We need a front-loading vacuum heat-treat furnace for contract shops that harden tool steel and braze and sinter small parts. Their parts come out bright and must not pick up carbon. It has to take the 18 × 18 × 30 inch baskets they already own (457 × 457 × 762 mm), up to 227 kg, at up to 1150 °C and within ±10 °C across the load. Clean and empty, it should be in the 10⁻⁵ torr range half an hour after the door shuts. Today they wait overnight for a load to cool. I want it under inert gas and out within two hours.

It ships as one enclosed unit under 6 tonnes. With the door shut it must fit a bay 3.1 m wide, 3.7 m deep and 2.7 m high. The site gives us 400 V three-phase at 250 A, 150 l/min of water at 3 bar, air at 6 bar, and argon or nitrogen at 5 bar. One operator opens the door by hand, and nobody may be able to open it while there is pressure inside, even if the controls have failed. Hot zones wear out, so ours must come out through the front on the customer's floor. It needs a CE mark.

We'll build 12 a year, and I'd like the build cost under €250,000. We have a normal furnace builder's shop: welding, machining, sheet and plate work, painting and a test bay. Around us are foundries, forges, moulders, spinners, wire benders, grinders and people who work ceramics and refractory metals. Pumps, controls and the like can be bought.

## Design

**What the load and the bay ask for**

The basket's corner lies 323 mm from its axis, so the heaters have to stay outside that. Heating 227 kg of steel to 1150 °C takes about 227 × 0.65 × 1130 = 167 MJ. With 120 kW of heaters that is 23 minutes before losses. They draw 120,000 / (√3 × 400) = 173 A and the pumps about 30 A. The cooling blower would add 35 A, which takes the total past the breaker's 220 A setting, so the controller must never run heaters and blower together.

The high-vacuum pump is the largest bought unit. Under the chamber, pump (1030), valve body (485) and jacketed shell (1284) stack to 2.8 m, over the height limit. In the rear wall, the blower motor's well, 490 across, leaves 610 − 245 = 365 mm beside it, too little for a port tube 412 across. So the pumps stand to the right of the chamber, under and behind the console. The valve hangs on a 400 mm port with the diffusion pump below it.

The frame is welded square tube, 76 × 4, on twelve posts. A 20 mm plate base over the whole footprint would weigh 2.695 × 2.44 × 0.02 × 7850 = 1030 kg. Even less the rails and trays it replaces, it would add about 800 kg and use up the whole margin between my 5.2 t estimate and the 6 t limit.

Fork guides centred on the chamber would lift the furnace askew. By the list of weights, pumps and valve pull about 990 kg·m to the right, the frame and covers on that side 580, and console and switchgear 240. Transformers, bus bars and hinges pull 380 back. With the door shut, the centre of gravity so lies (990 + 580 + 240 − 380) × 1000 / 5200 = 275 mm to the right of the chamber's axis, and the guides stand 310 mm to either side of it.

**A cold vessel round a hot one**

The chamber is 304L, 1220 mm in bore, with an 8 mm shell, a 20 mm water gap and a 4 mm jacket. With vacuum inside and water at 3 bar outside, the shell sees 4 bar: 0.4 × 614 / 8 = 31 MPa. In theory it buckles only at 0.92 × 200,000 × (8 / 614)^2.5 / (1470 / 614) = 1.5 MPa, or 15 bar. Two square-bar rings in the gap turn the water. They stand 1 mm clear of the jacket and back it up near the saddles. The heaters' 120 kW alone warm 150 l/min by about 11 K.

Graphite felt would be the cheap insulation, but the parts must not pick up carbon, so the hot zone is all metal, apart from alumina insulators. Six molybdenum bands, 76 × 1, form three zones of two, each with its own transformer at 32 V and 1250 A. I rate them for 1315 °C, since they run hotter than the work. Four foil shields surround them. Cost decides the outermost: it sees the least heat, so it is stainless, which saves about 14 kg of molybdenum on the side wall alone. The two drums behind the shields are stainless too.

Those drums grow about 1.5% at full heat. I hold them at the front ring and let them slide backward. Power rods, thermocouples and hearth posts stand in the cold chamber and pass through slots, and sliding covers close the outer drum's slots. The hearth is three molybdenum beams, 10 × 25, on nine posts in water-cooled sockets, so the soft hot drum carries none of the load. If one beam took all 227 kg, its stress over the middle post would be 2.92 × 304² / 8 / 1042 = 32 MPa. Shared by three, it is about 11.

**Cooling in two hours**

I backfill to 1 bar over atmosphere. Staying under 0.5 bar would keep the chamber clear of the pressure-equipment rules, but thinner gas would carry roughly a fifth less heat. An 18.5 kW blower drives the gas between the drums and through 40 nozzles onto the load. The door's heat shield draws back 100 mm to let it out, and it returns along the cold wall through a finned water cooler.

An outside motor would need a running shaft seal, at 3.7 m/s on a 48 mm shaft, that holds high vacuum. I put the motor in a water-cooled well inside the vacuum boundary instead, so only static O-rings and a power feedthrough remain.

**Keeping the door shut**

The seal encloses 1.29 m². Vacuum pulls the door on with 130 kN. At the relief valve's 1.1 bar the gas pushes it off with 142 kN, or 17.7 kN at each of eight clamps. A plain air cylinder holding that directly would need over 190 mm of bore and would let go when the air failed. A bayonet ring works, but it is a large machined ring for twelve furnaces a year.

I choose eight hooks, each locked by links that a 63 mm cylinder pushes 2.5 mm past centre. Pressure then drives the lock further shut. The hook's nose sees 17,700 × 23 / 4800 = 85 MPa. The pivot pin also takes the links' push, 21.5 kN in all. It is the most stressed of the three pins, at 21,500 / 2 × 28 / 780 = 386 MPa in bending, so it is hardened 42CrMo4. The air line that opens the clamps runs through two valves in series, each piloted by the chamber's own pressure through its own port. At more than 10 mbar over atmosphere either of them shuts and vents that line, whatever the controller does. With one valve alone, a single fault in it would leave no barrier once the controls had failed.

The door hangs on two pins and a ball thrust bearing. The arms float on flats on their bushes, so the door can lie flat on its seal. Each pin takes 3240 × 750 / 1100 = 2.2 kN sideways, so at a friction of 0.15 the bushes cost about 8 N at the handle. A door swung hard into its stops may load each stop pin to about 290 MPa. That is too near the yield of a plain steel pin, so these are hardened 42CrMo4 too.

The poppet valve has a safeguard of its own. The atmosphere holds it shut with 15 kN, and its cylinder gives 4.4 kN, so it cannot open onto an unpumped chamber.

**How it is made**

Twelve a year pays for no special dies in metal. Shells, drums and shields are laser-cut and rolled, panels are cut and folded, and flanges are turned from rings. The four dished heads are spun on only two forms, because door and rear share their shapes. The same cylinder serves the eight clamps and the door shield. Welding pulls faces out of true, so both door flanges are faced, and the hinge blocks bored in line, after it. Pumps, transformers, motor, finned tubes, the smaller valves and controls are bought.

The frame is welded first. The inner vessel is leak-tested before the jacket closes it, then the chamber slides in from the front. Motor, cooler and blower wheel follow through the door opening. The hot zone is built on a bench and slid in on rails, and the power feedthroughs go in from above. Then come transformers, switchgear, pumps, valve, fascia, door, covers and console.

**Check against the brief**

- Basket: met. The nearest pin head on the diagonal is 32 mm from its corner.
- 227 kg: not shown yet. The beams' worst stress, 32 MPa, must be set against molybdenum's yield and creep strength at 1150 °C before release, and the hearth then tested.
- 1150 °C and ±10 °C: to be tested. The bands have reserve, and three controlled zones allow trimming.
- Bright and carbon-free: no graphite stands in the hot zone. The door shield's guide bushes are graphite, but sit outside it. To be tested on parts.
- 10⁻⁵ torr in 30 minutes: to be tested. Roughing 2.2 m³ to 0.1 torr at 230 m³/h takes about 5 minutes in theory; outgassing decides the rest.
- Two-hour cooling: to be tested. The load alone averages 23 kW. Hardening asks for more: the cooling rate in the thickest tool-steel parts is still to be worked out, and tested.
- Bay: met, at 2775 wide over the feet, 3321 deep from the door's cylinder to the gas regulator at the rear, and 2445 high, against 3100, 3700 and 2700.
- Under 6 t: 5.2 t by estimate, to be weighed under the feet. That must also confirm the centre of gravity before the first lift.
- Supplies: current met at about 203 A of 250 A; water, air and gas use to be tested.
- Door by hand: to be tested with its hoses on.
- No opening under pressure: missed up to 10 mbar; above that, to be tested on every furnace, each lock valve alone. If the controls fail, these two are the barriers left in the opening line. Up to 10 mbar they still let the clamps open, with as much as 1.3 kN on the door. That misses the brief: the door needs a catch that lets it only crack open until the pressure is gone.
- Hot zone out through the front: to be tested. The pull is only about 0.3 × 330 × 9.81 = 1 kN, but the power feedthroughs must first be raised by about 210 mm to clear the drum. Lifted right out, they would reach 2.71 m, just over the bay's height.
- CE mark: to be assessed, including as pressure equipment.
- Cost: not costed. Stainless outer shields, shared cylinders and head forms, and the absence of special dies for metal parts serve it.

Weak spots that remain: the plenum leaks through an estimated 6,500 mm², against 27,700 mm² of nozzles. The cooling time must be worked out with that loss, and the inner drum's slots covered too if it passes two hours. There is no metered partial-pressure gas line, so high-chromium alloys can lose chromium at top heat. The argon supply needs such a line, and the buyer must say which alloys will run that hot.

design.py (build123d, millimetres) builds the pieces and their assembly, and ends with product, the parts list, where each made piece names the folder of its shop programs. Its other words: bodies: what moves as one, the first standing still; joins: how the copies of a body hold; joints: a tree, each at 0 in the pose drawn; stops: copies that meet at the end of a range; loops: pins that close a linkage; order: each copy with the way it comes from, and how far; show: about six seconds of the product at work; carries: the load of its use; yearly: how many are made in a year; spec: the ratings, loads, sizes and flows of such a product; drives: what moves each axis; tools: tool points with their payload; harnesses: wires and cables with their ends, holds and runs, cut to length. Part 1 of 8:

FILE: design.py
"""Front-loading vacuum heat-treat furnace with an all-metal hot zone and internal gas cooling."""

import math

from build123d import *


# ---- Frame. x = 0 is the chamber's axis, y = 0 the frame's front.
TUBE, TUBE_WALL, TUBE_R = 76, 4, 6
HALF, RIGHT, HEIGHT = 880, 1815, 2440  # chamber cabinet's half width, right-hand face, top
DEPTH = 2440
CLEAR, DECK, SETBACK = 100, 735, 630  # room under the base, top of the base, front of the pump cabinet
FLOOR, EAVES = CLEAR + TUBE, HEIGHT - TUBE
X_LEFT, X_MID, X_RIGHT = TUBE / 2 - HALF, HALF - TUBE / 2, RIGHT - TUBE / 2
X_BAY = (X_MID + X_RIGHT) / 2
Y_FRONT, Y_STEP, Y_BACK = TUBE / 2, SETBACK + TUBE / 2, DEPTH - TUBE / 2
Y_MID = (Y_STEP + Y_BACK) / 2
Y_SHORT, Y_LONG = (Y_FRONT + Y_STEP) / 2, ((Y_STEP + Y_MID) / 2, (Y_MID + Y_BACK) / 2)
Z_LOW, Z_DECK, Z_TOP = CLEAR + TUBE / 2, DECK - TUBE / 2, HEIGHT - TUBE / 2
WIDE, NARROW = X_MID - X_LEFT - TUBE, X_RIGHT - X_MID - TUBE  # clear openings of the frame
SHORT, LONG = Y_STEP - Y_FRONT - TUBE, Y_MID - Y_STEP - TUBE
LOW, TALL = DECK - TUBE - FLOOR, EAVES - DECK
TRANSOM = EAVES - LOW  # top of the rail behind the console
CAP_T = 10
FOOT_W, FOOT_DEPTH, FOOT_T, FOOT_OUT = 185, 130, 30, 40  # a corner's plate is flush with the frame's front or back, and stands out so far at the side
LEVEL_D, LEVEL_X = 24, 56  # its levelling screw, so far inward from its middle
BALANCE_X = 275  # centre of gravity with the door shut; the fork guides stand evenly about it
FORK_X, FORK_W, FORK_H, FORK_T = 310, 90, 75, 12
SILL_H, SILL_T = 30, 10
DECK_SINK, DECK_T = 6, 3
TRAY_T, TRAY_X = 10, (820, 1780)
TRAY_TOP = FLOOR + TRAY_T

# ---- Covers
SHEET, RETURN, SEAM = 1.5, 25, 3  # panel sheet, its folded edge, gap to the frame
PANEL_BEND = 3  # inside radius of its folds
LATCH_IN, LATCH_DOWN, LATCH_W, LATCH_H = 80, 60, 33, 77
LATCH_BODY, LATCH_CUT, PAWL = 24.3, (24.8, 64), 6  # the cut-out leaves room for the powder coat
KEEPER_T, KEEPER_H, KEEPER_END, PEG_D, PEG_IN = 4, 35, 30, 12, 14.5
ROOF_T, ROOF_IN, ROOF_PITCH = 2, 18, 600
FASCIA_HALF, FASCIA_Z, FASCIA_T, FASCIA_PITCH, FASCIA_EDGE = 835, (737, 2400), 3, 274, 13
TAB_ANGLES, TAB_R = (0, 45, 90, 270), 730  # the fascia's screws round the flange
TAB_W, TAB_T = 30, 6
HOSE_X, HOSE_Z = -745, (2238, 930)
CLAMP_SWITCH = (764, 908)
GUARD_R, GUARD_W, GUARD_DEPTH = (707, 825), 115, 115
HATCH_AT, HATCH = (1417, 260), (440, 330)  # middle and opening
HANDLE_Y, HANDLE_SPAN, HANDLE_H = 120, 96, 48
BOW_R = 1.5  # bend radius of round bar, in diameters

# ---- Chamber
AXIS_Z, BORE_R, FLANGE_R, FACE_Y, FLANGE_BACK = 1525, 610, 685, -15, 30
WALL, WATER_GAP, JACKET_T, EDGE, EDGE_BREAK = 8, 20, 4, 1.5, 0.5
JACKET_IN = WALL + WATER_GAP
JACKET_R = BORE_R + JACKET_IN + JACKET_T
SHELL_END = 1500
CROWN, KNUCKLE, SKIRT = 1220, 122, 50  # torispherical heads
JACKET_CROWN = CROWN + JACKET_IN + JACKET_T
SADDLE_Y, SADDLE_W, SADDLE_T, SOLE_T, SOLE_BOLT = (528, 1400), 880, 15, 12, 470
BAFFLE_BAR, BAFFLE_GAP, DOOR_BAFFLE_T = 19, 28, 6  # in the water jackets; a ring is open over so many degrees
BAFFLE_R, BAFFLE_Y = BORE_R + WALL + BAFFLE_BAR / 2, (SADDLE_Y[0] + 32, SADDLE_Y[1])  # the front ring passes behind the hearth's sockets
LIFT_LUG, LIFT_EYE, LIFT_Y = (110, 90), 30, 1240  # long and high, its hole, front of the rear lug
LUG_PAD_L, LUG_PAD_T, LUG_PAD_ARC = 190, 8, 16
G14, G38, G12, G1, G114, G2 = 13.16, 16.66, 20.96, 33.25, 41.91, 59.61  # pipe threads G1/4 to G2
BOSS_D, COUPLING_H = 30, 18
MAIN_BOSS_D, MAIN_COUPLING_H, COUPLING_SPIGOT = 42, 26, JACKET_T + 2
PORT_Y, PORT_X, PORT_D, PORT_WALL = 1050, 790, 412, 6  # pumping port
F400_D, F400_PCD, F400_N, F400_T, F400_SEAL = 510, 480, 16, 20, 430  # flange ISO-F 400
CORD = 7  # O-rings of the large static joints
GROOVE_WIDE, GROOVE_DEEP = 1.25, 0.78  # O-ring grooves, in cords
STRETCH = 0.2  # an O-ring grips the inner wall of its groove, toward which the air presses it
DOVETAIL = (0.9, 1.5)  # mouth and floor, in cords, of the grooves that keep the O-rings in door and poppet

# ---- Door and hinge. Door sizes hold for the door shut.
HINGE_X, HINGE_Y, DOOR_OPEN = -750, -60, 87
DOOR_MOST = 95
DOOR_R, DOOR_T, DOOR_SEAL, DOOR_CORD = 670, 30, 1270, 10
DOOR_BACK = FACE_Y - DOOR_T
HINGE_Z, HINGE_W, HINGE_FACE, HINGE_NOSE, NOSE_BEVEL = (380, 528), 100, -10, -128, 8  # z from the chamber's axis
PIN_D, PIN_IN, PIN_HEAD, BUSH_D, DRIFT_D = 30, 80, (44, 6), 38, 16
LOCK_D, LOCK_Z, LOCK_NECK = 12, -44, 27  # the set screw that keeps a hinge pin
THRUST_D, THRUST_H, THRUST_SINK = 47, 11, 8  # bearing 51106
ARM_W, ARM_T = 60, 40
ARM_Z = HINGE_Z[1] + THRUST_H - THRUST_SINK
ARM_END_PLAY = 2  # under the head of a hinge pin
BUSH_L = ARM_T + ARM_END_PLAY - 0.5
GUSSET_T, GUSSET_X, GUSSET_ANGLE, GUSSET_TOE = 15, (-660, -430), 149, 15  # along the arm, and down the flange's rim to this angle
BUSH_FLATS, HINGE_FLOAT = 35, (3, 1)  # the arms slide on the bushes' flats, so far off the flange and toward it: the door lies flat on its seal
ARM_SLOT, ARM_SLOT_Y = (BUSH_FLATS + 0.1, BUSH_D + sum(HINGE_FLOAT), 12), (HINGE_FLOAT[0] - HINGE_FLOAT[1]) / 2
STOP_D, STOP_AT_ARM, STOP_DEEP, BUFFER_BORE, BUFFER, NOTCH_R = 20, (50, -28), 42, 19.6, (36, 40), 34  # the buffer is stretched over its pin
STOP_L, STOP_IN = 80, 38  # a stop pin, and how far it is driven into its block
STRIKE_W, STRIKE_T, STRIKE_R = 110, 20, 648
PULL_X, PULL_SPAN, PULL_Y, PULL_D = 430, 240, (-271, -371), 20  # the door's handle
DOOR_WATER, BLEED_ANGLE, DOOR_WATER_Y = (140, 258), 95, -78

# ---- Clamps: radius and y in the clamp's plane, widths across it
CLAMP_ANGLES = [22.5 + 45 * k for k in range(8)]
PIVOT, CRANK, LINK, PAST_CENTRE = (712, 5), 65, 58, 2.5
SLOT_R = PIVOT[0] + LINK
PIVOT_D, KNEE_D, HOOK_W, HOOK_R, NOSE_T, PAD_R = 20, 16, 50, 22, 24, 667
LINK_T, CHEEK_T, SIDE_PLAY, EYE_R, EYE_LONG, MOUNT_T = 10, 10, 0.25, 16, 55, 12
CHEEK_IN = HOOK_W / 2 + LINK_T + 2 * SIDE_PLAY
CHEEK_OUT = CHEEK_IN + CHEEK_T
PAD_H, SHIM_T = 7.5, 2.5
KNEE_FLATS, SLOT_W, SLOT_EYE, SLOT_SPARE = 13.8, 14, 17, 4  # the knee pin slides on flats; it goes in through the eye at the slot's open end
NOSE_Y = DOOR_BACK - STRIKE_T - PAD_H - SHIM_T - PIVOT[1]

# ---- Air cylinders ISO 15552
CYL63 = dict(bore=63, stroke=100, side=75, body=221, cap=40.5, square=56.5, screw=8, collar=45, nose=27, rod=20, shoulder=37, thread=16, tip=32, port=G38)
CYL100 = dict(bore=100, stroke=200, side=112, body=338, cap=48, square=89, screw=10, collar=55, nose=38, rod=25, shoulder=51, thread=20, tip=40, port=G12)
KNEE_SHUT = PIVOT[1] - CRANK - PAST_CENTRE
KNEE_OPEN = KNEE_SHUT + CYL63["stroke"]
CLAMP_CYL_Y = KNEE_OPEN + EYE_LONG + CYL63["shoulder"]
STEM_D, STEM_LIP, STEM_SEAL, STEM_BUSH, STEM_STUD, STEM_FLATS = 25, 24, (33, 6), (35, 25), 16, 22  # sealed stems
GLAND_BORE, GLAND_NECK, GLAND_VENT = 26, 55, 5
STEM_PLAY, HOT_STEM_PLAY = 0.04, 0.12  # in the bush; the shield's stem may be 275 K hotter than it

# ---- Hot zone
RING_Y, DRUM_T, INNER_R, OUTER_R = 30, 3, 450, 543
INNER_T = 4  # the inner drum's wall is tapped for nozzles and pins, whose threads are painted with yttria stop-off against seizing
DRUM_Y = RING_Y + DRUM_T
BACK_Y, BULKHEAD_Y, PLATE_T = 1055, 1230, 4
SPOKE_PLAY = 3  # the back plate slides in the outer drum
MOUTH_R, MOUTH_LIP, MOUTH_Y, MOUTH_BEND = 510, 496, (1200, 1245, 1272, 1286), 6  # the outer drum's rear end: lip, bore for the plenum ring, funnel, skirt
PLENUM_RING, PLENUM_RING_FREE, PLENUM_RING_GAP, RING_PLAY = (30, 3), 9, 6, 0.4  # its section, how far it springs out, its gap as fitted, its side play
BULKHEAD_R = MOUTH_R - 6
COVER_W, COVER_T, COVER_Y, COVER_FIT, COVER_PLAY, COVER_ARC = 60, 1, (100, 960), 0.6, 4, 56  # strips and a floor sheet that shut the outer drum's slots
COVER_GUIDE = (76, 110, 1.5)  # wide at the top and at the feet, and high inside
FOIL, SHIELD_RADII, SHIELD_Y = 0.5, (423, 430, 437, 443), (36, BACK_Y - 6)
SHIELD_GAP, SHIELD_SEAMS = 12, (349, 18, 169, 191)  # each shield has a seam to grow into
HOOP_Y, HOOP_WIRES = (186, 566, 870), (6, 6, 5, 6)  # wire hoops behind each side shield, each between a row of sleeves and a row of nozzles
HOOP_SEAM, HOOP_SPRING, SPACER_SEAM, PLENUM_RING_SEAM = 90, 15, 45, 270  # where hoops are open, and how far those of wire spring out
PACK_PITCH, PACK_LAYERS, REAR_SHIELD_R, SPACER_D, SPACER_BORE = 15, 4, 420, 9.5, 6.5  # flat shield packs
DOOR_PIN_R = 380
REAR_PIN_R = 320
EAR_ANGLES, EAR_R, EAR_W, EAR_FLARE, LUG_T = (0, 90, 180), 578, 40, 14, 12
EAR_TIP, EAR_SCREW_HEAD, EAR_SHOULDER = 12, (20, 4.6), (13, DRUM_T + 0.1)  # the ears slide under shoulder screws DIN 923 M10
RUNNER_ANGLES, RUNNER_T = (256, 284), 8
RUNNER_Y, RUNNER_EYE, SLIDE_W = (40, 1200), 20, 25
BAND_Y0, BAND_PITCH, BAND_W, BAND_R, BAND_FLAT = 148, 152, 76, 370, 22
BAND_T = 1
BAND_Y = [BAND_Y0 + BAND_PITCH * k for k in range(6)]
GAP_Y = [y + BAND_PITCH / 2 for y in BAND_Y[:-1]]
ZONE_Y = GAP_Y[::2]
POWER_ANGLE, BRIDGE_ANGLE = 97, 83
SUPPORT_ANGLES = (135, 180, 225, 270, 315, 0, 45)
SLEEVE_D, BEAD_H, BEAD_NOSE = 16, 6, 10
TAIL_SLOT = (3, 14)  # a band's tail stays with its rod, and slips so far round and along on the first support
JOINT_W, JOINT_T, BRIDGE_BOLT, LOCK_WIRE = 38, 8, 20, 1  # both ends of a band lie between two plates as long as it is wide
NOZZLE_D, NOZZLE_BODY, NOZZLE_RIM, NOZZLE_BORE, PIN_CAP, PIN_SLOT, TIP_THREAD = 36, 38, 42, 31, (12, 4), 2, 10
NOZZLE_RELIEF = (34.4, 1.5)  # between thread and shoulder
NOZZLE_SLOT, NOZZLE_PILOT, NOZZLE_CROSS, NOZZLE_WIRE = (6, 3), 7, 3, 2  # slot for the key; the plain end is drilled across for a lock wire
PROBE_ANGLE, PROBE_Y, PROBE_D, PROBE_L, PROBE_BOSS_R = 45, (*ZONE_Y, GAP_Y[3]), 8, 305, 665
JACK_ANGLES, JACK_Y, JACK_R, JACK_D = (82, 74, 98), 65, 585, 24  # two sockets for the thermocouples that go in with the load, and a third for surveys
SURVEY_JACK_R = 565
JACK_FACE, JACK_PINS = (8, 18), 11  # the flat for a standard plug, and the pitch of its pins
HEARTH_W, HEARTH_L, BEAM_H = 457, 762, 25  # the hearth is open: work baskets stand on its three beams
HEARTH_X, BEAM_T, BEAM_SLOT, POST_D, POST_SLOT = 210, 10, 10.4, 25, 20
BEAM_NOSE, BEAM_LEAD, BEAM_LUG = (50, 12), 3, (12, 6)  # each end tapers over this length to this height, and leads the basket on; lugs, long and high
SOCKET_D, SOCKET_BORE, SOCKET_H, SOCKET_DEEP, SOCKET_TOP = 34, 25.4, 70, 58, {0: -552, HEARTH_X: -520}
GROWTH, GROWS_FROM = 0.015, -560  # of the drums at full heat: backward from the front ring, and up from this height in the runners
SLIP, FLOAT = 0.0075, 4  # molybdenum leads or lags the drums by this share; bands and side shields float so far on their radial pins
POWER_HOLE, PROBE_HOLE, POST_HOLE = 39, 22, 33  # widths of the slots in which the walls grow past what stands in the cold chamber
BEAM_Z = -HEARTH_W / 2 - BEAM_H
DOOR_SHIELD_R, HOT_FACE_R, DOOR_SHIELD_Y, SIGHT, SIGHT_D = 487, 424, 24, (145, -55), 30
CARRIER_Y = DOOR_SHIELD_Y - PACK_LAYERS * PACK_PITCH
GUIDE_R, GUIDE_D, GUIDE_TIP, GUIDE_L = 512, 20, -12, 216
GUIDE_BUSH, GUIDE_FLATS, GUIDE_FORK, GUIDE_PLAY = (32, 20), 26, 56, 0.3  # each bush floats on its flats in a radial fork of the carrier
SHIELD_CYL_Y, DOOR_GLAND_L, GLAND_D = -570, 290, 76
GLAND_SINK, SINK_D = CYL63["stroke"], 38  # the door's bush and seal lie one stroke deep, outside the water jacket
HEAT_BREAK, STEM_VENT, TIP_L, TIP_SPIGOT = (22, 170), (3, 20), 26, 6  # the shield's stem is hollow at its hot end

# ---- Heater supply
FEED_R, FEED_D, FEED_BORE, FEED_PCD, FEED_SEAL, FEED_TAP = 690, 90, 40, 74, (44, 3), 16
FEED_SLEEVE_T, COLLAR_T, FEED_RING_T, CONDUCTOR_D, CONDUCTOR_NECK, CONDUCTOR_R, FEED_FLATS, FEED_WATER = 8, 12, 12, 30, 45, 580, 36, 70
FEED_SLEEVE_D, FEED_SLEEVE_L = 60, 45  # it ends deep in the cooled boss, out of the hot zone's sight
FEED_SCREWS, FEED_SCREW_L, FEED_RING_D, FEED_PLAY = 3, 45, 95, 1
CORE_D, CORE_FLOOR, CORE_PLUG, CORE_BLADE = 11.8, 42, 12, (1.6, 11.5, 210)  # the water goes down the conductor and back, round a blade
POWER_ROD_D, POWER_TUBE_D, POWER_STUD, BUS_STUD = 25, 35, (12, 25), (24, 26)
POWER_FOOT_R, POWER_FOOT, POWER_FLATS = BAND_R + BAND_T / 2 + JOINT_T, 20, (30, 12)
BAND_STUD, BAND_NUT = (16, 36), (24, 8)
BUS_R, BUS_W, BUS_T, BUS_X, BUS_BOLTS, TERMINAL_W = 815, 80, 10, -785, (500, 545), 60
BUS_WASHER, BUS_DISC = (13, 29, 3), (25.4, 50, 3)  # conical washers under a bar's bolts and nut, drawn flat: they keep the joints pressed as the copper settles
BUS_ASIDE = (BUS_W - TERMINAL_W) / 2  # one edge of a bar is flush with its terminal's
BUS_SUPPORT, BUS_SUPPORT_Z, BUS_SLOT, BUS_PLAY, BUS_SCREW_Y = (36, 800, 25), 1400, (15, BUS_W + 14), 0.5, (4, 24)
TRANSFORMER, TRANSFORMER_FEET = (480, 280, 420), (400, 240)
TRANSFORMER_X = BUS_X + 30 + TRANSFORMER[0] / 2

# ---- Switchgear. A unit is so wide, high and deep, and stands at x and z.
CHASSIS_Y, CHASSIS_Z, CHASSIS_H, CHASSIS_DEPTH, CHASSIS_T = 2110, 900, 1250, 350, 2.5
CABINET_LAP, CABINET_FOAM, FOAM_SQUEEZE, CORNER_GAP = 12, (12, 8), 2.5, 0.3  # the door laps over the box's rim, which presses into its foam
CABINET_Y, CABINET_Z = CHASSIS_Y + CHASSIS_DEPTH + CABINET_FOAM[1] - FOAM_SQUEEZE + CHASSIS_T, CHASSIS_Z + CHASSIS_H / 2  # middle of the door's face
BARREL_D, BARREL_L, BARREL_AT, BARREL_SPAN, CABINET_OPEN = 16, 50, (1760, 2450), 900, 152  # its weld-on hinges
CAM_LOCKS, CAM_NECK, CAM, LOCK_BAR = [(932, CABINET_Z + s * 370) for s in (-1, 1)], (22, 18), (38, 20, 4), (20, 4, 800)
CAM_RAMP, OUTLET_AT = (7, 3), (1160, 2030)
MAINS_X, POLE, UNIT_EAR, LUG_ROWS = 1525, 35, 16, (25, 48)
BREAKER_AT, BREAKER = (MAINS_X, 1880), (105, 161, 86)
CONTACTOR_AT, CONTACTOR = (MAINS_X, 1605), (105, 196, 152)
THYRISTOR_AT, THYRISTOR, THYRISTOR_LOAD = [(MAINS_X + 140 * k, 1190) for k in (-1, 0, 1)], (130, 320, 220), 135
RAIL_X, STARTER_Z, CONTROL_Z, DIN_RAIL, DIN_HAT = 1105, 1130, 1770, (380, 35, 7.5), 27  # top-hat rail EN 60715
DUCT, DUCT_WALL, DUCT_SLOT, DUCT_SLOTS, DUCT_Z, MODULE, RAIL_SPAN = (360, 40, 80), 1.5, 14, 7, 1290, 22.5, 270
STARTER, CONTROL_BREAKER, POWER_SUPPLY = (45, 154, 135), (45, 154, 80), (62, 125, 127)
SAFETY_RELAY, CONTROLLER, TERMINAL_STRIP, TERMINAL_DEEP = (45, 110, 120), (220, 110, 120), (90, 110, 100), 40
FAN_AT, FAN = (1160, 2300), (150, 125, 60)  # frame, cut-out, depth
EARTH_BAR_AT, EARTH_BAR, EARTH_TAIL_DEEP = (1390, 945), (660, 56, 25), 16
EARTH_AT, EARTH, ENTRY_W, ENTRY_RIM, ENTRY_T = (MAINS_X + 3 * POLE, 1920), (30, 40, 50), 40, 5, 8
STUD_D, STUD_L, STUD_COLLAR, STRAP_T, SIGNAL_PITCH = 8, 16, (18, 4), 1.5, 15
DOOR_SWITCH_AT, SWITCH_D = (55, 658), 12  # angle and radius in the front flange
SENSOR_BOX_AT, SENSOR_BOX = (-190, 560), (220, 70, 28)
JUNCTION_AT, JUNCTION = (1670, 200), (160, 130, 50)
CABLE_D = {
    "3x50 rubber cable": 27.4, "4x10 cable": 16.6, "4x2.5 cable": 9.6, "4x1.5 cable": 8, "12x1 cable": 11.2, "12x0.5 cable": 9, "14x0.25 cable": 7.9, "4x0.75 cable": 6.6,
    "2x0.75 cable": 5.6, "3x0.5 cable": 5.4, "4x0.25 cable": 4.7, "8x0.25 screened cable": 6.8, "4x0.25 screened cable": 5.3, "Cat6": 6, "USB cable": 5,
    "2x0.5 screened type S cable": 5.5, "2x0.5 screened type K cable": 5.5,
}

# ---- Gas cooling
WHEEL_Y, WHEEL_R, EYE_BORE_R, BLADES, BLADE_W, BLADE_T, DISC_T, HUB_D = 1115, 355, 200, 10, 100, 4, 6, 90
BLADE_AT, BLADE_LEAN, BLADE_L = 272, 45, 190
INLET_GAP, INLET_LAP = 2, 10  # the inlet ring reaches into the wheel's eye
MOTOR_Y, MOTOR_PLATE_T, SHAFT_D, SHAFT_L, KEY_W, SPIGOT_D, MOTOR_PCD = 1340, 20, 48, 110, 14, 250, 300  # IEC 180 B5
WELL_R, WELL_WALL, WELL_END, WELL_JACKET_R = 228, 6, 1990, 245
WELL_RING_R, WELL_RING_T, WELL_PCD, WELL_N, WELL_SEAL = 270, 25, 510, 12, 460
TUBE_SHEET_R, COOL_TUBES, COOL_TUBE_D, COOL_TUBE_L, COPPER_WALL = (356, BULKHEAD_R), 20, 25, 212, 1.5
FIN, FIN_T, FINS, FIN_PITCH = (108, 114), 0.5, 31, 6
COOL_R = sum(TUBE_SHEET_R) / 2
HEADER_H, HEADER_W, TUBE_SHEET_T = 30, 90, 6
HEADER_R, CHANNEL_R, CHANNEL_DEEP, DAM_T, DAM_R = (COOL_R - 24, COOL_R + HEADER_W / 2), (COOL_R - 18, COOL_R + 26), HEADER_H - 6, 10, 11
COOL_Y0 = BULKHEAD_Y + PLATE_T + HEADER_H
COOL_Y1 = COOL_Y0 + COOL_TUBE_L
COOL_PCD, COOL_PIPE_D, COOL_SLEEVE_D, COOL_SLEEVE_Y = 594, 28, 50, (1690, 1810)
PIPE_FLOAT, PIPE_LEAD, SLEEVE_FUNNEL, SLEEVE_HEAD, SLEEVE_PITCH = 4, (0.8, 2.5), (46, 14), (72, 22), 2  # a pipe may stand so far off its sleeve's axis
SEAL_COLLAR, COLLAR_SEAL, PIPE_SEAL = (COOL_PIPE_D + 0.3, 58, 12), (40, 3), (COOL_PIPE_D, 3)
GLAND_NUT_D, GLAND_NUT_GRIP, GLAND_NUT_FLOOR, GLAND_NUT_RELIEF, GLAND_NUT_PINS = 85, 16, 10, 6, (6, 6)

# ---- Vacuum system
VALVE_X, VALVE_R, SEAT_Z, SEAT_T, VALVE_TOP = 1310, 280, 1285, 30, 1770
SEAT_R, SEAT_TAP = VALVE_R + 8, 19
LID_R, LID_RING_T, LID_T, LID_PCD, LID_N, LID_SEAL = 315, 25, 25, 604, 12, 560
LID_Z = VALVE_TOP + LID_RING_T
POPPET_R, POPPET_T, POPPET_LIFT, POPPET_CYL_Z, VALVE_GLAND_L = 235, 25, 198, 1940, 305
KF_ANGLES, KF_CIRCLE, KF_D, KF_TUBE, KF_BORE, KF_STUB = [36 + 72 * k for k in range(5)], 200, 55, 44.5, 40, 30  # KF40
K_D, K_T, K_TUBE, K_BORE, K_STUB, WEB, K_LEG = 130, 12, 108, 100, 100, 3.9, 108  # ISO-K 100
K_RING, KF_RING = (101.8, K_BORE, 114), (41, KF_BORE - 1, 47)  # centring rings: lip, bore, outside
LINE_VALVE, GAS_VALVE = (K_LEG, K_BORE, 143, 351), (65, KF_BORE, 64, 211)  # leg, bore, body, height
TIE_ROD_D, TIE_ROD_SPAN, TIE_YOKES = 10, 150, ((-33, -29), (-90, -86))
TRANSMITTER_AT, SENSOR_L = (230, 0), 75
LOCK_VALVE_AT, LOCK_VALVE_H = (230, (144, 216)), 105  # radius and angles on the lid
RISER_Y, FORELINE_Y, BRANCH_Z = 1900, 1470, 1178
BRANCH_TUBE, BRANCH_HOLE = (101.6, 95.6), 94
PUMP_H, PUMP_FEET, BOOSTER_H, BOOSTER_PCD, BOOSTER_SEAL = 424, (760, 360), 340, 150, (105, 5)
BOOSTER_Z = TRAY_TOP + PUMP_H
HOLDING_Y, HOLDING_FEET = 310, (240, 140)
EXHAUST_AT = (330, 60)

# ---- Water, air and argon
SERVICE_T, MANIFOLD_W, MANIFOLD_BORE, MANIFOLD_Z, BRANCH_PITCH, FEED_BACK = 4, 60, 30, (240, 340), 100, 36  # the lower manifold is the supply
BRANCHES = {"exchanger": G1, "well": G12, "transformers": G12, "door": G12, "jacket": G1, "feeds": G12, "diffusion pump": G12, "roughing pumps": G12}
MANIFOLD_L = BRANCH_PITCH * len(BRANCHES)
BRANCH_X = {name: BRANCH_PITCH * (k + 0.5) - MANIFOLD_L / 2 for k, name in enumerate(BRANCHES)}
FITTINGS = {  # hose bore; an elbow's hexagon and the height of its tail; length of a valve and of a flow switch
    G14: dict(hose=13, hexagon=21, high=17), G12: dict(hose=13, hexagon=24, high=17, valve=50, switch=75), G1: dict(hose=25, hexagon=36, high=27, valve=70, switch=100),
}
BARB_BORE, PUSH_IN_H, PUSH_IN_REACH = {13: 9, 25: 19}, 16, 23.5
TRAY_EDGE, TRAY_LIP, TRAY_SHEET, TRAY_L, LANE, TIE_ROWS = 30, 25, 2, (2300, 1760, 1650), 48, range(-800, 1000, 450)
TRAY_BEND, TIE_SLOT = 5, (30, 12)  # inside radius of the lips; the outer slots stay clear of the brake's die
FLOOR_TRAY_X, UPRIGHT_X, POWER_TRAY_AT, SIGNAL_TRAY_X = -50, 450, (250, 1280), 985
HOSE_BAR_D, HOSE_BAR_X, HOSE_BAR_Z, TIE_BRIDGE, WRAP_T = 16, (-300, -783), 635, (56, 27, 6), 0.8
AIR_GLAND, ARGON_AT, REGULATOR_L = (-765, 1640), (680, 300), 90
AIR_UNIT_AT, AIR_UNIT, ISLAND_AT, ISLAND, ISLAND_PITCH = (60, 525), (150, 240, 90), (450, 480), (260, 130, 80), 30

# ---- Console
CON_X, CON_W, CON_Z, CON_H, CON_T, CON_PANEL_T = 1403, 800, 920, 945, 2.5, 3
CON_DEPTH, CON_LIP = 620, 24
STAND, LEG_X = 60, 335
METERS, METER, METER_D = [(CON_X + 4 + 237 * zone + 53 * side, 1700) for zone in (-1, 0, 1) for side in (-1, 1)], (85, 74), 68
READOUT_AT, READOUT = (1191, 1561), (228, 92)
LIMITER_AT, LIMITER, STOP_AT = (1480, 1571), (48, 48), (1695, 1548)
READOUT_CASE, LIMITER_CASE = (218, 82, 160), (44.8, 44.8, 70)
BUTTONS, BUTTON_D, BUTTON_HOLE = [(STOP_AT[0], 1402 - 72 * k) for k in range(5)], 22, 22.3
MONITOR_AT, MONITOR, SCREEN, CHIN, VESA = (1336, 1272), (386, 322, 55), (330, 256), 26, 100
COMPUTER_AT, COMPUTER, COMPUTER_PROUD = (1413, 985), (295, 80, 320), 20
COMPUTER_FEET = [(x, y) for x in (-160, 160) for y in (80, 260)]
SHELF_X, SHELF_DEPTH, SHELF_LIP, SHELF_T, SHELF_PITCH = (1243, 1803), 200, 28, 2, 230
SCANNER_AT, SCANNER_INLET = (1118, 985), (1150, 130)

TIGHT, RUNNING = 0.03, 0.05  # a pin in a reamed hole is so much over where it is pressed, and under where it turns
RELIEF = 3  # width of the groove in which a ground seat or a thread ends

# ---- Screws: head across, head high, key; pitch
CAP_HEAD = {4: (7, 4, 3), 5: (8.5, 5, 4), 6: (10, 6, 5), 8: (13, 8, 6), 10: (16, 10, 8), 16: (24, 16, 14)}
BUTTON_HEAD = {5: (9.5, 2.75, 3), 6: (10.5, 3.3, 4)}
HEX_HEAD = {8: (13, 5.3), 10: (16, 6.4), 12: (18, 7.5), 16: (24, 10)}
PITCH = {4: 0.7, 5: 0.8, 6: 1, 8: 1.25, 10: 1.5, 12: 1.75, 16: 2, 24: 3, G14: 1.337, G38: 1.337, G12: 1.814, G1: 2.309, G114: 2.309, G2: 2.309}
FINE = 1.5

X, Y, Z = Vector(1, 0, 0), Vector(0, 1, 0), Vector(0, 0, 1)
CUT = Mode.SUBTRACT
ON_BASE = (Align.CENTER, Align.CENTER, Align.MIN)


# ======== Features that the pieces share


def block(xs, ys, zs, mode=Mode.ADD):
    """A box between two values on each axis; one number is a width about zero."""
    spans = [(-s / 2, s / 2) if isinstance(s, (int, float)) else s for s in (xs, ys, zs)]
    with Locations(tuple(sum(s) / 2 for s in spans)):
        Box(*(abs(s[1] - s[0]) for s in spans), mode=mode)


def rounds(d, starts, way, length, mode=Mode.ADD):
    with Locations(*[Plane(start, z_dir=way) for start in starts]):
        Cylinder(d / 2, length, align=ON_BASE, mode=mode)


def holes(d, starts, way, depth):
    rounds(d, starts, way, depth, CUT)


def turned(profile, axis=Axis.Z, mode=Mode.ADD):
    """Revolves points (radius, place along the axis)."""
    with BuildSketch(Plane.XZ if axis == Axis.Z else Plane.XY) as section:
        Polygon(*profile, align=None)
    revolve(section.sketch, axis, mode=mode)


def stepped(start, *steps, bore=0):
    """A shaft along z from start; each step is (diameter, z at its end)."""
    ends = [start, *(end for _, end in steps)]
    turned([(bore / 2, start), *((d / 2, z) for k, (d, _) in enumerate(steps) for z in ends[k:k + 2]), (bore / 2, ends[-1])])


def terminal_box(at, out, side, deep):
    """A square box on a bought unit; the cable enters in the middle of its outer face."""
    with Locations(Plane(at, z_dir=-out)):
        Box(side, side, deep, align=ON_BASE)


def ring(inner, outer, start, end, axis=Axis.Y, mode=Mode.ADD):
    turned([(inner, start), (outer, start), (outer, end), (inner, end)], axis, mode)


def open_ring(section, seam, gap):
    """Revolves a sketch about the y axis, and leaves it open over gap degrees at the angle seam."""
    revolve(Rot(0, gap / 2 - seam, 0) * section, Axis.Y, 360 - gap)


def foil_ring(r, ys, seam, gap):
    with BuildSketch(mode=Mode.PRIVATE) as section:
        with Locations((r, ys[0])):
            Rectangle(FOIL, ys[1] - ys[0], align=Align.MIN)
    open_ring(section.sketch, seam, gap)


def seal_groove(seal, cord, face, into, axis=Axis.Z):
    inner = seal / 2 + STRETCH
    ring(inner, inner + GROOVE_WIDE * cord, face, face + into * GROOVE_DEEP * cord, axis, CUT)


def dovetail_section(seal, cord, face, into):
    (mouth, floor), middle, deep = DOVETAIL, (seal + cord) / 2, face + into * GROOVE_DEEP * cord
    flank = [(mouth, face), (floor, deep - into), (floor, deep)]
    return [(middle + s * w * cord / 2, z) for s in (1, -1) for w, z in flank[::s]]


def rims(part, *places):
    """The round edges about the z axis that have these diameters and heights."""
    return [e for e in part.edges().filter_by(GeomType.CIRCLE) if any(abs(2 * e.radius - d) < 0.2 and (e.arc_center - z * Z).length < 0.01 for d, z in places)]


def flats(across, zs):
    """Two flats on a shaft along z; they look along x."""
    for s in (-1, 1):
        block((s * across / 2, s * across), 2 * across, zs, CUT)


def hexagon(across, start, end, mode=Mode.ADD):
    with BuildSketch(Plane.XY.offset(start)) as section:
        RegularPolygon(across / 2, 6, major_radius=False)
    extrude(section.sketch, end - start, mode=mode)


def rounded_box(w, h, r, start, end, at=(0, 0), mode=Mode.ADD):
    with BuildSketch(Plane.XY.offset(start)) as section:
        with Locations(at):
            RectangleRounded(w, h, r)
    extrude(section.sketch, end - start, mode=mode)


def folded(plane, line, t, width, radius=None):
    """Sheet bent along a middle line, as wide to each side of the plane; the inside radius is one thickness unless given."""
    with BuildSketch(plane) as section:
        with BuildLine():
            FilletPolyline(*line, radius=(radius or t) + t / 2)
        trace(line_width=t)
    extrude(section.sketch, width / 2, both=True)


def pan(w, h, depth, t, radius=None):
    """A sheet with its face on y = 0 and its lower edge on z = 0, folded back on four sides, with open corners."""
    m, relief = t / 2, 2 * (radius or t) + 3 * t
    folded(Plane.XY.offset(h / 2), [(m - w / 2, depth), (m - w / 2, m), (w / 2 - m, m), (w / 2 - m, depth)], t, h - relief, radius)
    folded(Plane.YZ, [(depth, m), (m, m), (m, h - m), (depth, h - m)], t, w - relief, radius)


def square_tube(plane, length, size=TUBE):
    with BuildSketch(plane) as section:
        RectangleRounded(size, size, TUBE_R)
        RectangleRounded(size - 2 * TUBE_WALL, size - 2 * TUBE_WALL, TUBE_R - TUBE_WALL, mode=CUT)
    extrude(section.sketch, length / 2, both=True)


CROWN_CENTRE = SKIRT - math.sqrt((CROWN - KNUCKLE) ** 2 - (BORE_R - KNUCKLE) ** 2)


def dish_section(out, t):
    """Half the section of a torispherical head that bulges to +y from its rim on y = 0, so far outside the chamber's bore."""
    turn = math.degrees(math.acos((BORE_R - KNUCKLE) / (CROWN - KNUCKLE)))
    with BuildSketch() as section:
        with BuildLine():
            for o in (out, out + t):
                Line((BORE_R + o, 0), (BORE_R + o, SKIRT))
                CenterArc((BORE_R - KNUCKLE, SKIRT), KNUCKLE + o, 0, turn)
                CenterArc((0, CROWN_CENTRE), CROWN + o, turn, 90 - turn)
            Line((BORE_R + out, 0), (BORE_R + out + t, 0))
            Line((0, CROWN_CENTRE + CROWN + out), (0, CROWN_CENTRE + CROWN + out + t))
        make_face()
    return section.sketch


def dish(out, t):
    revolve(dish_section(out, t), Axis.Y)


def polar(r, angle):
    return r * math.cos(math.radians(angle)), r * math.sin(math.radians(angle))


def circle(d, n, start=None):
    """Places on a bolt circle; they straddle the axes unless a start angle is given."""
    return [polar(d / 2, (180 / n if start is None else start) + 360 * k / n) for k in range(n)]


def corners(a, b):
    return [(u * a / 2, v * b / 2) for u in (-1, 1) for v in (-1, 1)]


def at_y(points, y):
    return [(u, y, v) for u, v in points]


def at_z(points, z):
    return [(u, v, z) for u, v in points]


def radial(angle, r, y):
    """A place on the chamber whose z points outward; angles run from +x over the top."""
    return Rot(0, 90 - angle, 0) * Pos(0, y, r)


def radial_holes(d, angles, ys, r):
    with Locations(*[radial(a, r, y) for a in angles for y in ys]):
        Cylinder(d / 2, 30, mode=CUT)


ORIGIN = [(0, 0, 0)]


# ======== Frame

FASCIA_X = 3 * FASCIA_PITCH
FASCIA_LOW, FASCIA_HIGH = FASCIA_Z[0] + FASCIA_EDGE, FASCIA_Z[1] - FASCIA_EDGE
FASCIA_SIDE = [FASCIA_LOW, *(AXIS_Z + k * FASCIA_PITCH for k in range(-2, 3)), FASCIA_HIGH]
FASCIA_TOP, FASCIA_BOTTOM = [k * FASCIA_PITCH for k in range(-2, 3)], [k * FASCIA_PITCH for k in (-2, 0, 2)]
FASCIA_SCREWS = [(s * FASCIA_X, z) for s in (-1, 1) for z in FASCIA_SIDE] + [(x, FASCIA_HIGH) for x in FASCIA_TOP] + [(x, FASCIA_LOW) for x in FASCIA_BOTTOM]
TAB_SCREWS = [(x, AXIS_Z + z) for x, z in (polar(TAB_R, a) for a in TAB_ANGLES)]
ROOF_W = HALF - ROOF_IN
ROOF_PAIR = (-ROOF_PITCH / 2, ROOF_PITCH / 2)
ROOF_SCREW_X = [s * ROOF_W / 2 + x for s in (-1, 1) for x in ROOF_PAIR]
POST_L, SHORT_POST_L = HEIGHT - FOOT_T - CAP_T, DECK - FOOT_T - CAP_T
POST_Z = FOOT_T + POST_L / 2
LEFT_POST_SCREWS, RIGHT_POST_SCREWS = ([(s * (FASCIA_X - X_MID), z - POST_Z) for z in FASCIA_SIDE] for s in (-1, 1))
LINTEL_SCREWS, SILL_SCREWS = [(x, FASCIA_HIGH - Z_TOP) for x in FASCIA_TOP], [(x, FASCIA_LOW - DECK) for x in FASCIA_BOTTOM]


def frame_tube(plane, length, size=TUBE, front=(), top=()):
    """A length of square tube about its middle, tapped M6 in its front and top walls."""
    with BuildPart() as tube:
        square_tube(plane, length, size)
        if front:
            holes(6, at_y(front, -size / 2), Y, TUBE_WALL)
        if top:
            holes(6, [(x, 0, size / 2) for x in top], -Z, TUBE_WALL)
    return tube.part


def make_post():
    return frame_tube(Plane.XY, POST_L)


def make_left_front_post():
    return frame_tube(Plane.XY, POST_L, front=LEFT_POST_SCREWS)


def make_right_front_post():
    return frame_tube(Plane.XY, POST_L, front=RIGHT_POST_SCREWS)


BUS_POST_SCREWS = [(TUBE / 2, y, BUS_SUPPORT_Z - POST_Z) for y in BUS_SCREW_Y]


def make_bus_post():
    with BuildPart() as post:
        square_tube(Plane.XY, POST_L)
        holes(6, BUS_POST_SCREWS, -X, TUBE_WALL)
    return post.part


def make_short_post():
    return frame_tube(Plane.XY, SHORT_POST_L)


def make_wide_rail():
    return frame_tube(Plane.YZ, WIDE)


def make_wide_roof_rail():
    return frame_tube(Plane.YZ, WIDE, top=ROOF_SCREW_X)


def make_lintel():
    return frame_tube(Plane.YZ, WIDE, front=LINTEL_SCREWS, top=ROOF_SCREW_X)


def make_narrow_rail():
    return frame_tube(Plane.YZ, NARROW)


def make_narrow_roof_rail():
    return frame_tube(Plane.YZ, NARROW, top=ROOF_PAIR)


def make_short_side_rail():
    return frame_tube(Plane.XZ, SHORT)


def make_long_side_rail():
    return frame_tube(Plane.XZ, LONG)


def make_saddle_rail():
    with BuildPart() as rail:
        square_tube(Plane.YZ, WIDE)
        holes(17.5, [(s * SOLE_BOLT, 0, TUBE / 2) for s in (-1, 1)], -Z, TUBE)
    return rail.part


def make_post_cap():
    with BuildPart() as cap:
        rounded_box(TUBE, TUBE, TUBE_R, 0, CAP_T)
        holes(10, ORIGIN, Z, CAP_T)  # vent
    return cap.part


LEVEL_AT = (LEVEL_X, 0, FOOT_T)


def make_foot_plate():
    with BuildPart() as foot:
        rounded_box(FOOT_W, FOOT_DEPTH, 3, 0, FOOT_T)
        holes(LEVEL_D, [LEVEL_AT], -Z, FOOT_T)
    return foot.part


def make_post_pad():
    with BuildPart() as pad:  # under the posts between the corners; it is shimmed once the frame is level
        rounded_box(TUBE, TUBE, TUBE_R, 0, FOOT_T)
    return pad.part


def make_fork_guide():
    with BuildPart() as guide:
        block((0, FORK_W), DEPTH, (0, FORK_T))
        block((0, FORK_T), DEPTH, (0, FORK_H))
    return guide.part


def make_sill():
    with BuildPart() as sill:
        block(WIDE, (0, SILL_T), (0, SILL_H))
        holes(6, at_y(SILL_SCREWS, 0), Y, SILL_T)
    return sill.part


def make_deck():
    with BuildPart() as deck:
        block(NARROW, (TUBE, SETBACK - TUBE), (-DECK_T, 0))
        rounded_box(*HATCH, 3, -DECK_T, 0, (HATCH_AT[0] - X_BAY, HATCH_AT[1]), CUT)
    return deck.part


def make_partition():
    with BuildPart() as partition:
        block(NARROW, (0, ROOF_T), (0, TRANSOM - TUBE - DECK))
        entry_openings(Pos(X_BAY, CON_DEPTH, DECK), "Console entry", spare=ENTRY_RIM)  # for the console's cables
    return partition.part


def pump_tray(width, feet, screw):
    with BuildPart() as tray:
        block([x - VALVE_X for x in TRAY_X], width, (-TRAY_T, 0))
        holes(screw, at_z(corners(*feet), 0), -Z, TRAY_T)
    return tray.part


def make_pump_tray():
    return pump_tray(480, PUMP_FEET, 10)


def make_holding_tray():
    return pump_tray(200, HOLDING_FEET, 6)


TRANSFORMER_BOLTS = [(u, y + v) for y in ZONE_Y for u, v in corners(*TRANSFORMER_FEET)]
FLOOR_RAIL_Y = (ZONE_Y[1], ZONE_Y[2] + 180)


def make_transformer_tray():
    with BuildPart() as tray:
        block(TRANSFORMER[0] + 20, (Y_FRONT, FLOOR_RAIL_Y[1]), (-TRAY_T, 0))
        holes(10, at_z(TRANSFORMER_BOLTS, 0), -Z, TRAY_T)
    return tray.part


def unit_screws(at, size):
    """The fixing screws in the base of a bought unit: four, or two across the corners of a light one."""
    step = 3 if size in (AIR_UNIT, ISLAND, SENSOR_BOX, JUNCTION, CONTACTOR, EARTH_BAR) else 1
    return [(at[0] + u, at[1] + v) for u, v in corners(size[0] - 30, size[1] - 16)[::step]]


MANIFOLD_HOLES = corners(MANIFOLD_L - 2 * BRANCH_PITCH, MANIFOLD_W - 16)
MANIFOLD_SCREWS = [(u, z + v) for z in MANIFOLD_Z for u, v in MANIFOLD_HOLES]
AIR_SCREWS = unit_screws(AIR_UNIT_AT, AIR_UNIT) + unit_screws(ISLAND_AT, ISLAND) + unit_screws(SENSOR_BOX_AT, SENSOR_BOX)


def make_service_plate():
    with BuildPart() as plate:  # water, air and gas enter here
        block(WIDE, (0, SERVICE_T), (FLOOR, FLOOR + LOW))
        holes(48, [(0, 0, z) for z in MANIFOLD_Z], Y, SERVICE_T)
        holes(6.6, at_y(MANIFOLD_SCREWS, 0), Y, SERVICE_T)
        holes(5, at_y(AIR_SCREWS, 0), Y, SERVICE_T)
        holes(MAIN_BOSS_D, at_y([AIR_UNIT_AT, ARGON_AT], 0), Y, SERVICE_T)
    return plate.part


def tray(length, lanes=5):
    """Carries hoses or cables in lanes; each tie goes through two slots."""
    side, m = (lanes * LANE - TRAY_SHEET) / 2 + TRAY_EDGE, TRAY_SHEET / 2
    with BuildPart() as channel:
        folded(Plane.XZ, [(-side, TRAY_LIP), (-side, m), (side, m), (side, TRAY_LIP)], TRAY_SHEET, length, TRAY_BEND)
        with BuildSketch() as slots:
            with Locations(*[(LANE * (k - lanes / 2), y) for y in TIE_ROWS for k in range(lanes + 1)]):
                SlotOverall(*TIE_SLOT)
        extrude(slots.sketch, TRAY_SHEET, mode=CUT)
    return channel.part


def make_long_tray():
    return tray(TRAY_L[0])


def make_upright_tray():
    return tray(TRAY_L[1])


def make_cable_tray():
    return tray(TRAY_L[2], 3)


def bent_rod(d, *line, radius=None):
    """Round bar along points (x, z); it starts upright."""
    with BuildLine(Plane.XZ) as path:
        FilletPolyline(*line, radius=radius or BOW_R * d)
    with BuildSketch(Plane(at_y(line, 0)[0])) as section:
        Circle(d / 2)
    sweep(section.sketch, path.line)


def bow_line(span, high):
    return (-span / 2, 0), (-span / 2, high), (span / 2, high), (span / 2, 0)


def bow(span, high, d):
    bent_rod(d, *bow_line(span, high))


HOSE_BAR_LINE = [(HOSE_BAR_X[0], DECK), *((x, HOSE_BAR_Z) for x in HOSE_BAR_X), (HOSE_BAR_X[1], Z_TOP)]


def make_hose_bar():
    with BuildPart() as bar:  # keeps the door's hoses off the transformers and bus bars
        bent_rod(HOSE_BAR_D, *HOSE_BAR_LINE)
    return bar.part


def tie_bridge(onto=None):
    """A plate on edge with a slot for a tie; its foot is straight, or cut to the radius onto."""
    wide, high, t = TIE_BRIDGE
    with BuildPart() as bridge:
        with BuildSketch(Plane.XZ) as outline:
            with Locations((0, high)):
                Rectangle(wide, high + bool(onto), align=(Align.CENTER, Align.MAX))
            fillet(outline.vertices().group_by(Axis.Y)[-1], t)
            with Locations((0, high / 2)):
                SlotOverall(wide - 2 * t, high - 2 * t, mode=CUT)
            if onto:
                with Locations((0, -onto)):
                    Circle(onto, mode=CUT)
        extrude(amount=t / 2, both=True)
    return bridge.part


def make_tie_bridge():
    return tie_bridge()


def make_door_tie_bridge():
    return tie_bridge(JACKET_CROWN)


# ======== Covers


def latch_places(w):
    return [LATCH_IN - w / 2, *([0] if w == WIDE else []), w / 2 - LATCH_IN]


def vent_slots(z):
    with Locations(*[(x, 0, z + 16 * k) for x in (-180, 0, 180) for k in range(-4, 5)]):
        Box(150, 4 * SHEET, 6, mode=CUT)  # cooling slots

def panel(w, h, vents=None):
    """A lift-off pan for an opening w x h: it stands on pegs and is latched at the top."""
    with BuildPart() as cover:
        pan(w - 2 * SEAM, h - SEAM, RETURN, SHEET, PANEL_BEND)
        with Locations(*[(x, 0, h - LATCH_DOWN) for x in latch_places(w)]):
            Box(LATCH_CUT[0], 4 * SHEET, LATCH_CUT[1], mode=CUT)
        holes(PEG_D + 1.5, [(x, PEG_IN, 0) for x in latch_places(w)], Z, SHEET)
        if vents:
            vent_slots(vents)
    return cover.part


def make_wide_base_panel():
    return panel(WIDE, LOW)


def make_narrow_panel():
    return panel(NARROW, LOW)


def make_short_base_panel():
    return panel(SHORT, LOW)


def make_long_base_panel():
    return panel(LONG, LOW, vents=LOW / 2)


def make_short_tall_panel():
    return panel(SHORT, TALL)


def make_long_tall_panel():
    return panel(LONG, TALL)


def make_rear_panel():
    return panel(WIDE / 2, TALL, vents=TALL - 250)


def make_upper_filler():
    with BuildPart() as filler:  # closes the frame over the switchgear
        block(NARROW, (-ROOF_T, 0), (0, EAVES - CHASSIS_Z - CHASSIS_H))
    return filler.part


def make_lower_filler():
    with BuildPart() as filler:  # under the switchgear, whose fan draws through it
        block(NARROW, (-ROOF_T, 0), (0, CHASSIS_Z - DECK))
        vent_slots((CHASSIS_Z - DECK) / 2)
    return filler.part


def make_latch():
    with BuildPart() as latch:
        rounded_box(LATCH_W, LATCH_H, 4, 0, 3)
        rounded_box(21, 38, 2, 2, 3, (0, -12), CUT)  # lever
        rounded_box(21, 20, 2, 1, 3, (0, 21), CUT)  # trigger
        rounds(12, [(0, 21, 1)], Z, 2)  # its key barrel
        block(1.5, (17, 25), (1, 3), CUT)
        behind, half = -RETURN - KEEPER_T, LATCH_CUT[1] / 2 - PAWL - 1
        block(LATCH_BODY, 2 * half, (behind - PAWL, 0))
        block(16, (half, half + PAWL), (behind - PAWL, behind))
    return latch.part


def keeper(w):
    """The flat bar under a rail: the panel shuts against it and the latches hook behind it."""
    with BuildPart() as bar:
        block(w - 2 * KEEPER_END, (0, KEEPER_T), (-KEEPER_H, 0))
    return bar.part


def make_wide_keeper():
    return keeper(WIDE)


def make_narrow_keeper():
    return keeper(NARROW)


def make_short_keeper():
    return keeper(SHORT)


def make_long_keeper():
    return keeper(LONG)


def make_peg():
    with BuildPart() as peg:
        stepped(0, (PEG_D, 8))
        chamfer(peg.edges().group_by(Axis.Z)[-1], 2)
    return peg.part


ROOF_ROWS, PUMP_ROOF_ROWS = (Y_FRONT, DEPTH / 2, Y_BACK), (Y_STEP, Y_BACK)


def roof(w, rows):
    with BuildPart() as sheet:
        block(w, (rows[0] - 20, rows[-1] + 20), (0, ROOF_T))
        holes(7, [(x, y, 0) for x in ROOF_PAIR for y in rows], Z, ROOF_T)
    return sheet.part


def make_roof():
    return roof(ROOF_W - 1, ROOF_ROWS)


def make_pump_roof():
    with BuildPart() as sheet:
        add(roof(NARROW + 2 * ROOF_IN - 1, PUMP_ROOF_ROWS))
        holes(62, [(VALVE_X + EXHAUST_AT[0] - X_BAY, RISER_Y + EXHAUST_AT[1], 0)], Z, ROOF_T)  # for the exhaust pipe
        entry_openings(Pos(X_BAY, 0, HEIGHT), "Mains entry")
    return sheet.part


def make_fascia():
    with BuildPart() as fascia:
        with BuildSketch(Plane.XZ):
            with Locations((0, sum(FASCIA_Z) / 2)):
                RectangleRounded(2 * FASCIA_HALF, FASCIA_Z[1] - FASCIA_Z[0], 4)
            with Locations((0, AXIS_Z)):
                Circle(FLANGE_R + 2, mode=CUT)
                with PolarLocations(FLANGE_R, len(CLAMP_ANGLES), CLAMP_ANGLES[0]):
                    Rectangle(2 * (GUARD_R[1] - 13 - FLANGE_R), 2 * CHEEK_OUT + 6, mode=CUT)
                with Locations(*[(HINGE_X - HINGE_W / 2 - 2, s * sum(HINGE_Z) / 2) for s in (-1, 1)]):
                    Rectangle(400, HINGE_Z[1] - HINGE_Z[0] + 4, align=(Align.MIN, Align.CENTER), mode=CUT)
            with Locations(*FASCIA_SCREWS, *TAB_SCREWS):
                Circle(3.5, mode=CUT)
            with Locations(CLAMP_SWITCH, AIR_GLAND, *[(HOSE_X, z) for z in HOSE_Z]):
                Circle(BUTTON_HOLE / 2, mode=CUT)
        extrude(amount=FASCIA_T)
    return fascia.part


def make_clamp_guard():
    long, m = GUARD_R[1] - GUARD_R[0], SHEET / 2
    sides = long - 2.5 * SHEET
    with BuildPart() as guard:
        folded(Plane.YZ.offset(sides / 2), [(0, m - GUARD_W / 2), (m - GUARD_DEPTH, m - GUARD_W / 2), (m - GUARD_DEPTH, GUARD_W / 2 - m), (0, GUARD_W / 2 - m)], SHEET, sides)
        folded(Plane.XY, [(0, m - GUARD_DEPTH), (long - m, m - GUARD_DEPTH), (long - m, 0)], SHEET, GUARD_W - 5 * SHEET)
    return guard.part


HANDLE_FEET = [(s * HANDLE_SPAN / 2, HANDLE_Y - HATCH_AT[1]) for s in (-1, 1)]


def make_hatch():
    m, half = ROOF_T / 2, HATCH[1] / 2 - 0.5
    with BuildPart() as hatch:
        folded(Plane.YZ, [(m - half, -15), (m - half, m), (half - m, m), (half - m, -15)], ROOF_T, HATCH[0] - 6)
        block(HATCH[0] + 30, 2 * half - 5 * ROOF_T, (0, ROOF_T))
        holes(5.5, at_z(HANDLE_FEET, 0), Z, ROOF_T)
    return hatch.part


def make_hatch_handle():
    with BuildPart() as handle:
        bow(HANDLE_SPAN, HANDLE_H, 10)
        holes(5, [(x, 0, 0) for x, _ in HANDLE_FEET], Z, 12)
    return handle.part


# ======== Chamber: its pieces lie about the y axis

JACKET_WATER = ((270, 240), (90, SHELL_END - 60))  # in low, out high
POSTS = [(x, y) for x in (0, -HEARTH_X, HEARTH_X) for y in ZONE_Y]
SWITCH_HOLE = at_y([polar(*DOOR_SWITCH_AT[::-1])], FLANGE_BACK)


def make_front_flange():
    with BuildPart() as flange:
        ring(BORE_R, FLANGE_R, FACE_Y, FLANGE_BACK)
        chamfer(flange.edges().filter_by(GeomType.CIRCLE).group_by(Axis.Y)[0], EDGE)
        holes(SWITCH_D, SWITCH_HOLE, -Y, FLANGE_BACK - FACE_Y)  # sensor M12 x 1
    return flange.part


def make_fascia_tab():
    with BuildPart() as tab:
        with BuildSketch(Plane.XZ):
            with Locations((0, FLANGE_R)):
                SlotCenterToCenter(2 * (TAB_R - FLANGE_R), TAB_W, rotation=90)
            Circle(FLANGE_R, mode=CUT)
            with Locations((0, TAB_R)):
                Circle(3, mode=CUT)
        extrude(amount=-TAB_T)
    return tab.part


def chamber_wall(r, t):
    ring(r, r + t, FLANGE_BACK, SHELL_END)
    radial_holes(FEED_D, [POWER_ANGLE], BAND_Y, r)
    radial_holes(BOSS_D, [PROBE_ANGLE], PROBE_Y, r)
    radial_holes(MAIN_BOSS_D, JACK_ANGLES, [JACK_Y], r)
    holes(PORT_D, [(0, PORT_Y, 0)], X, PORT_X)


def make_shell():
    with BuildPart() as shell:
        chamber_wall(BORE_R, WALL)
        holes(SOCKET_D, at_z(POSTS, 0), -Z, JACKET_R)
    return shell.part


def make_jacket():
    with BuildPart() as jacket:
        chamber_wall(BORE_R + JACKET_IN, JACKET_T)
        for angle, y in JACKET_WATER:
            radial_holes(MAIN_BOSS_D, [angle], [y], JACKET_R)
    return jacket.part


def make_jacket_baffle():
    with BuildPart() as baffle:  # turns the water, and passes the saddle's load from jacket to shell
        with BuildSketch():
            with Locations((BAFFLE_R, 0)):
                Rectangle(BAFFLE_BAR, BAFFLE_BAR)
        revolve(axis=Axis.Y, revolution_arc=360 - BAFFLE_GAP)
    return baffle.part


def rear_dish(out, t):
    with BuildPart() as head:
        dish(out, t)
        holes(2 * WELL_R, ORIGIN, Y, CROWN)
        holes(COOL_SLEEVE_D, [(0, 0, s * COOL_R) for s in (-1, 1)], Y, CROWN)
    return head.part


def make_rear_head():
    return rear_dish(0, WALL)


def make_rear_jacket():
    return rear_dish(JACKET_IN, JACKET_T)
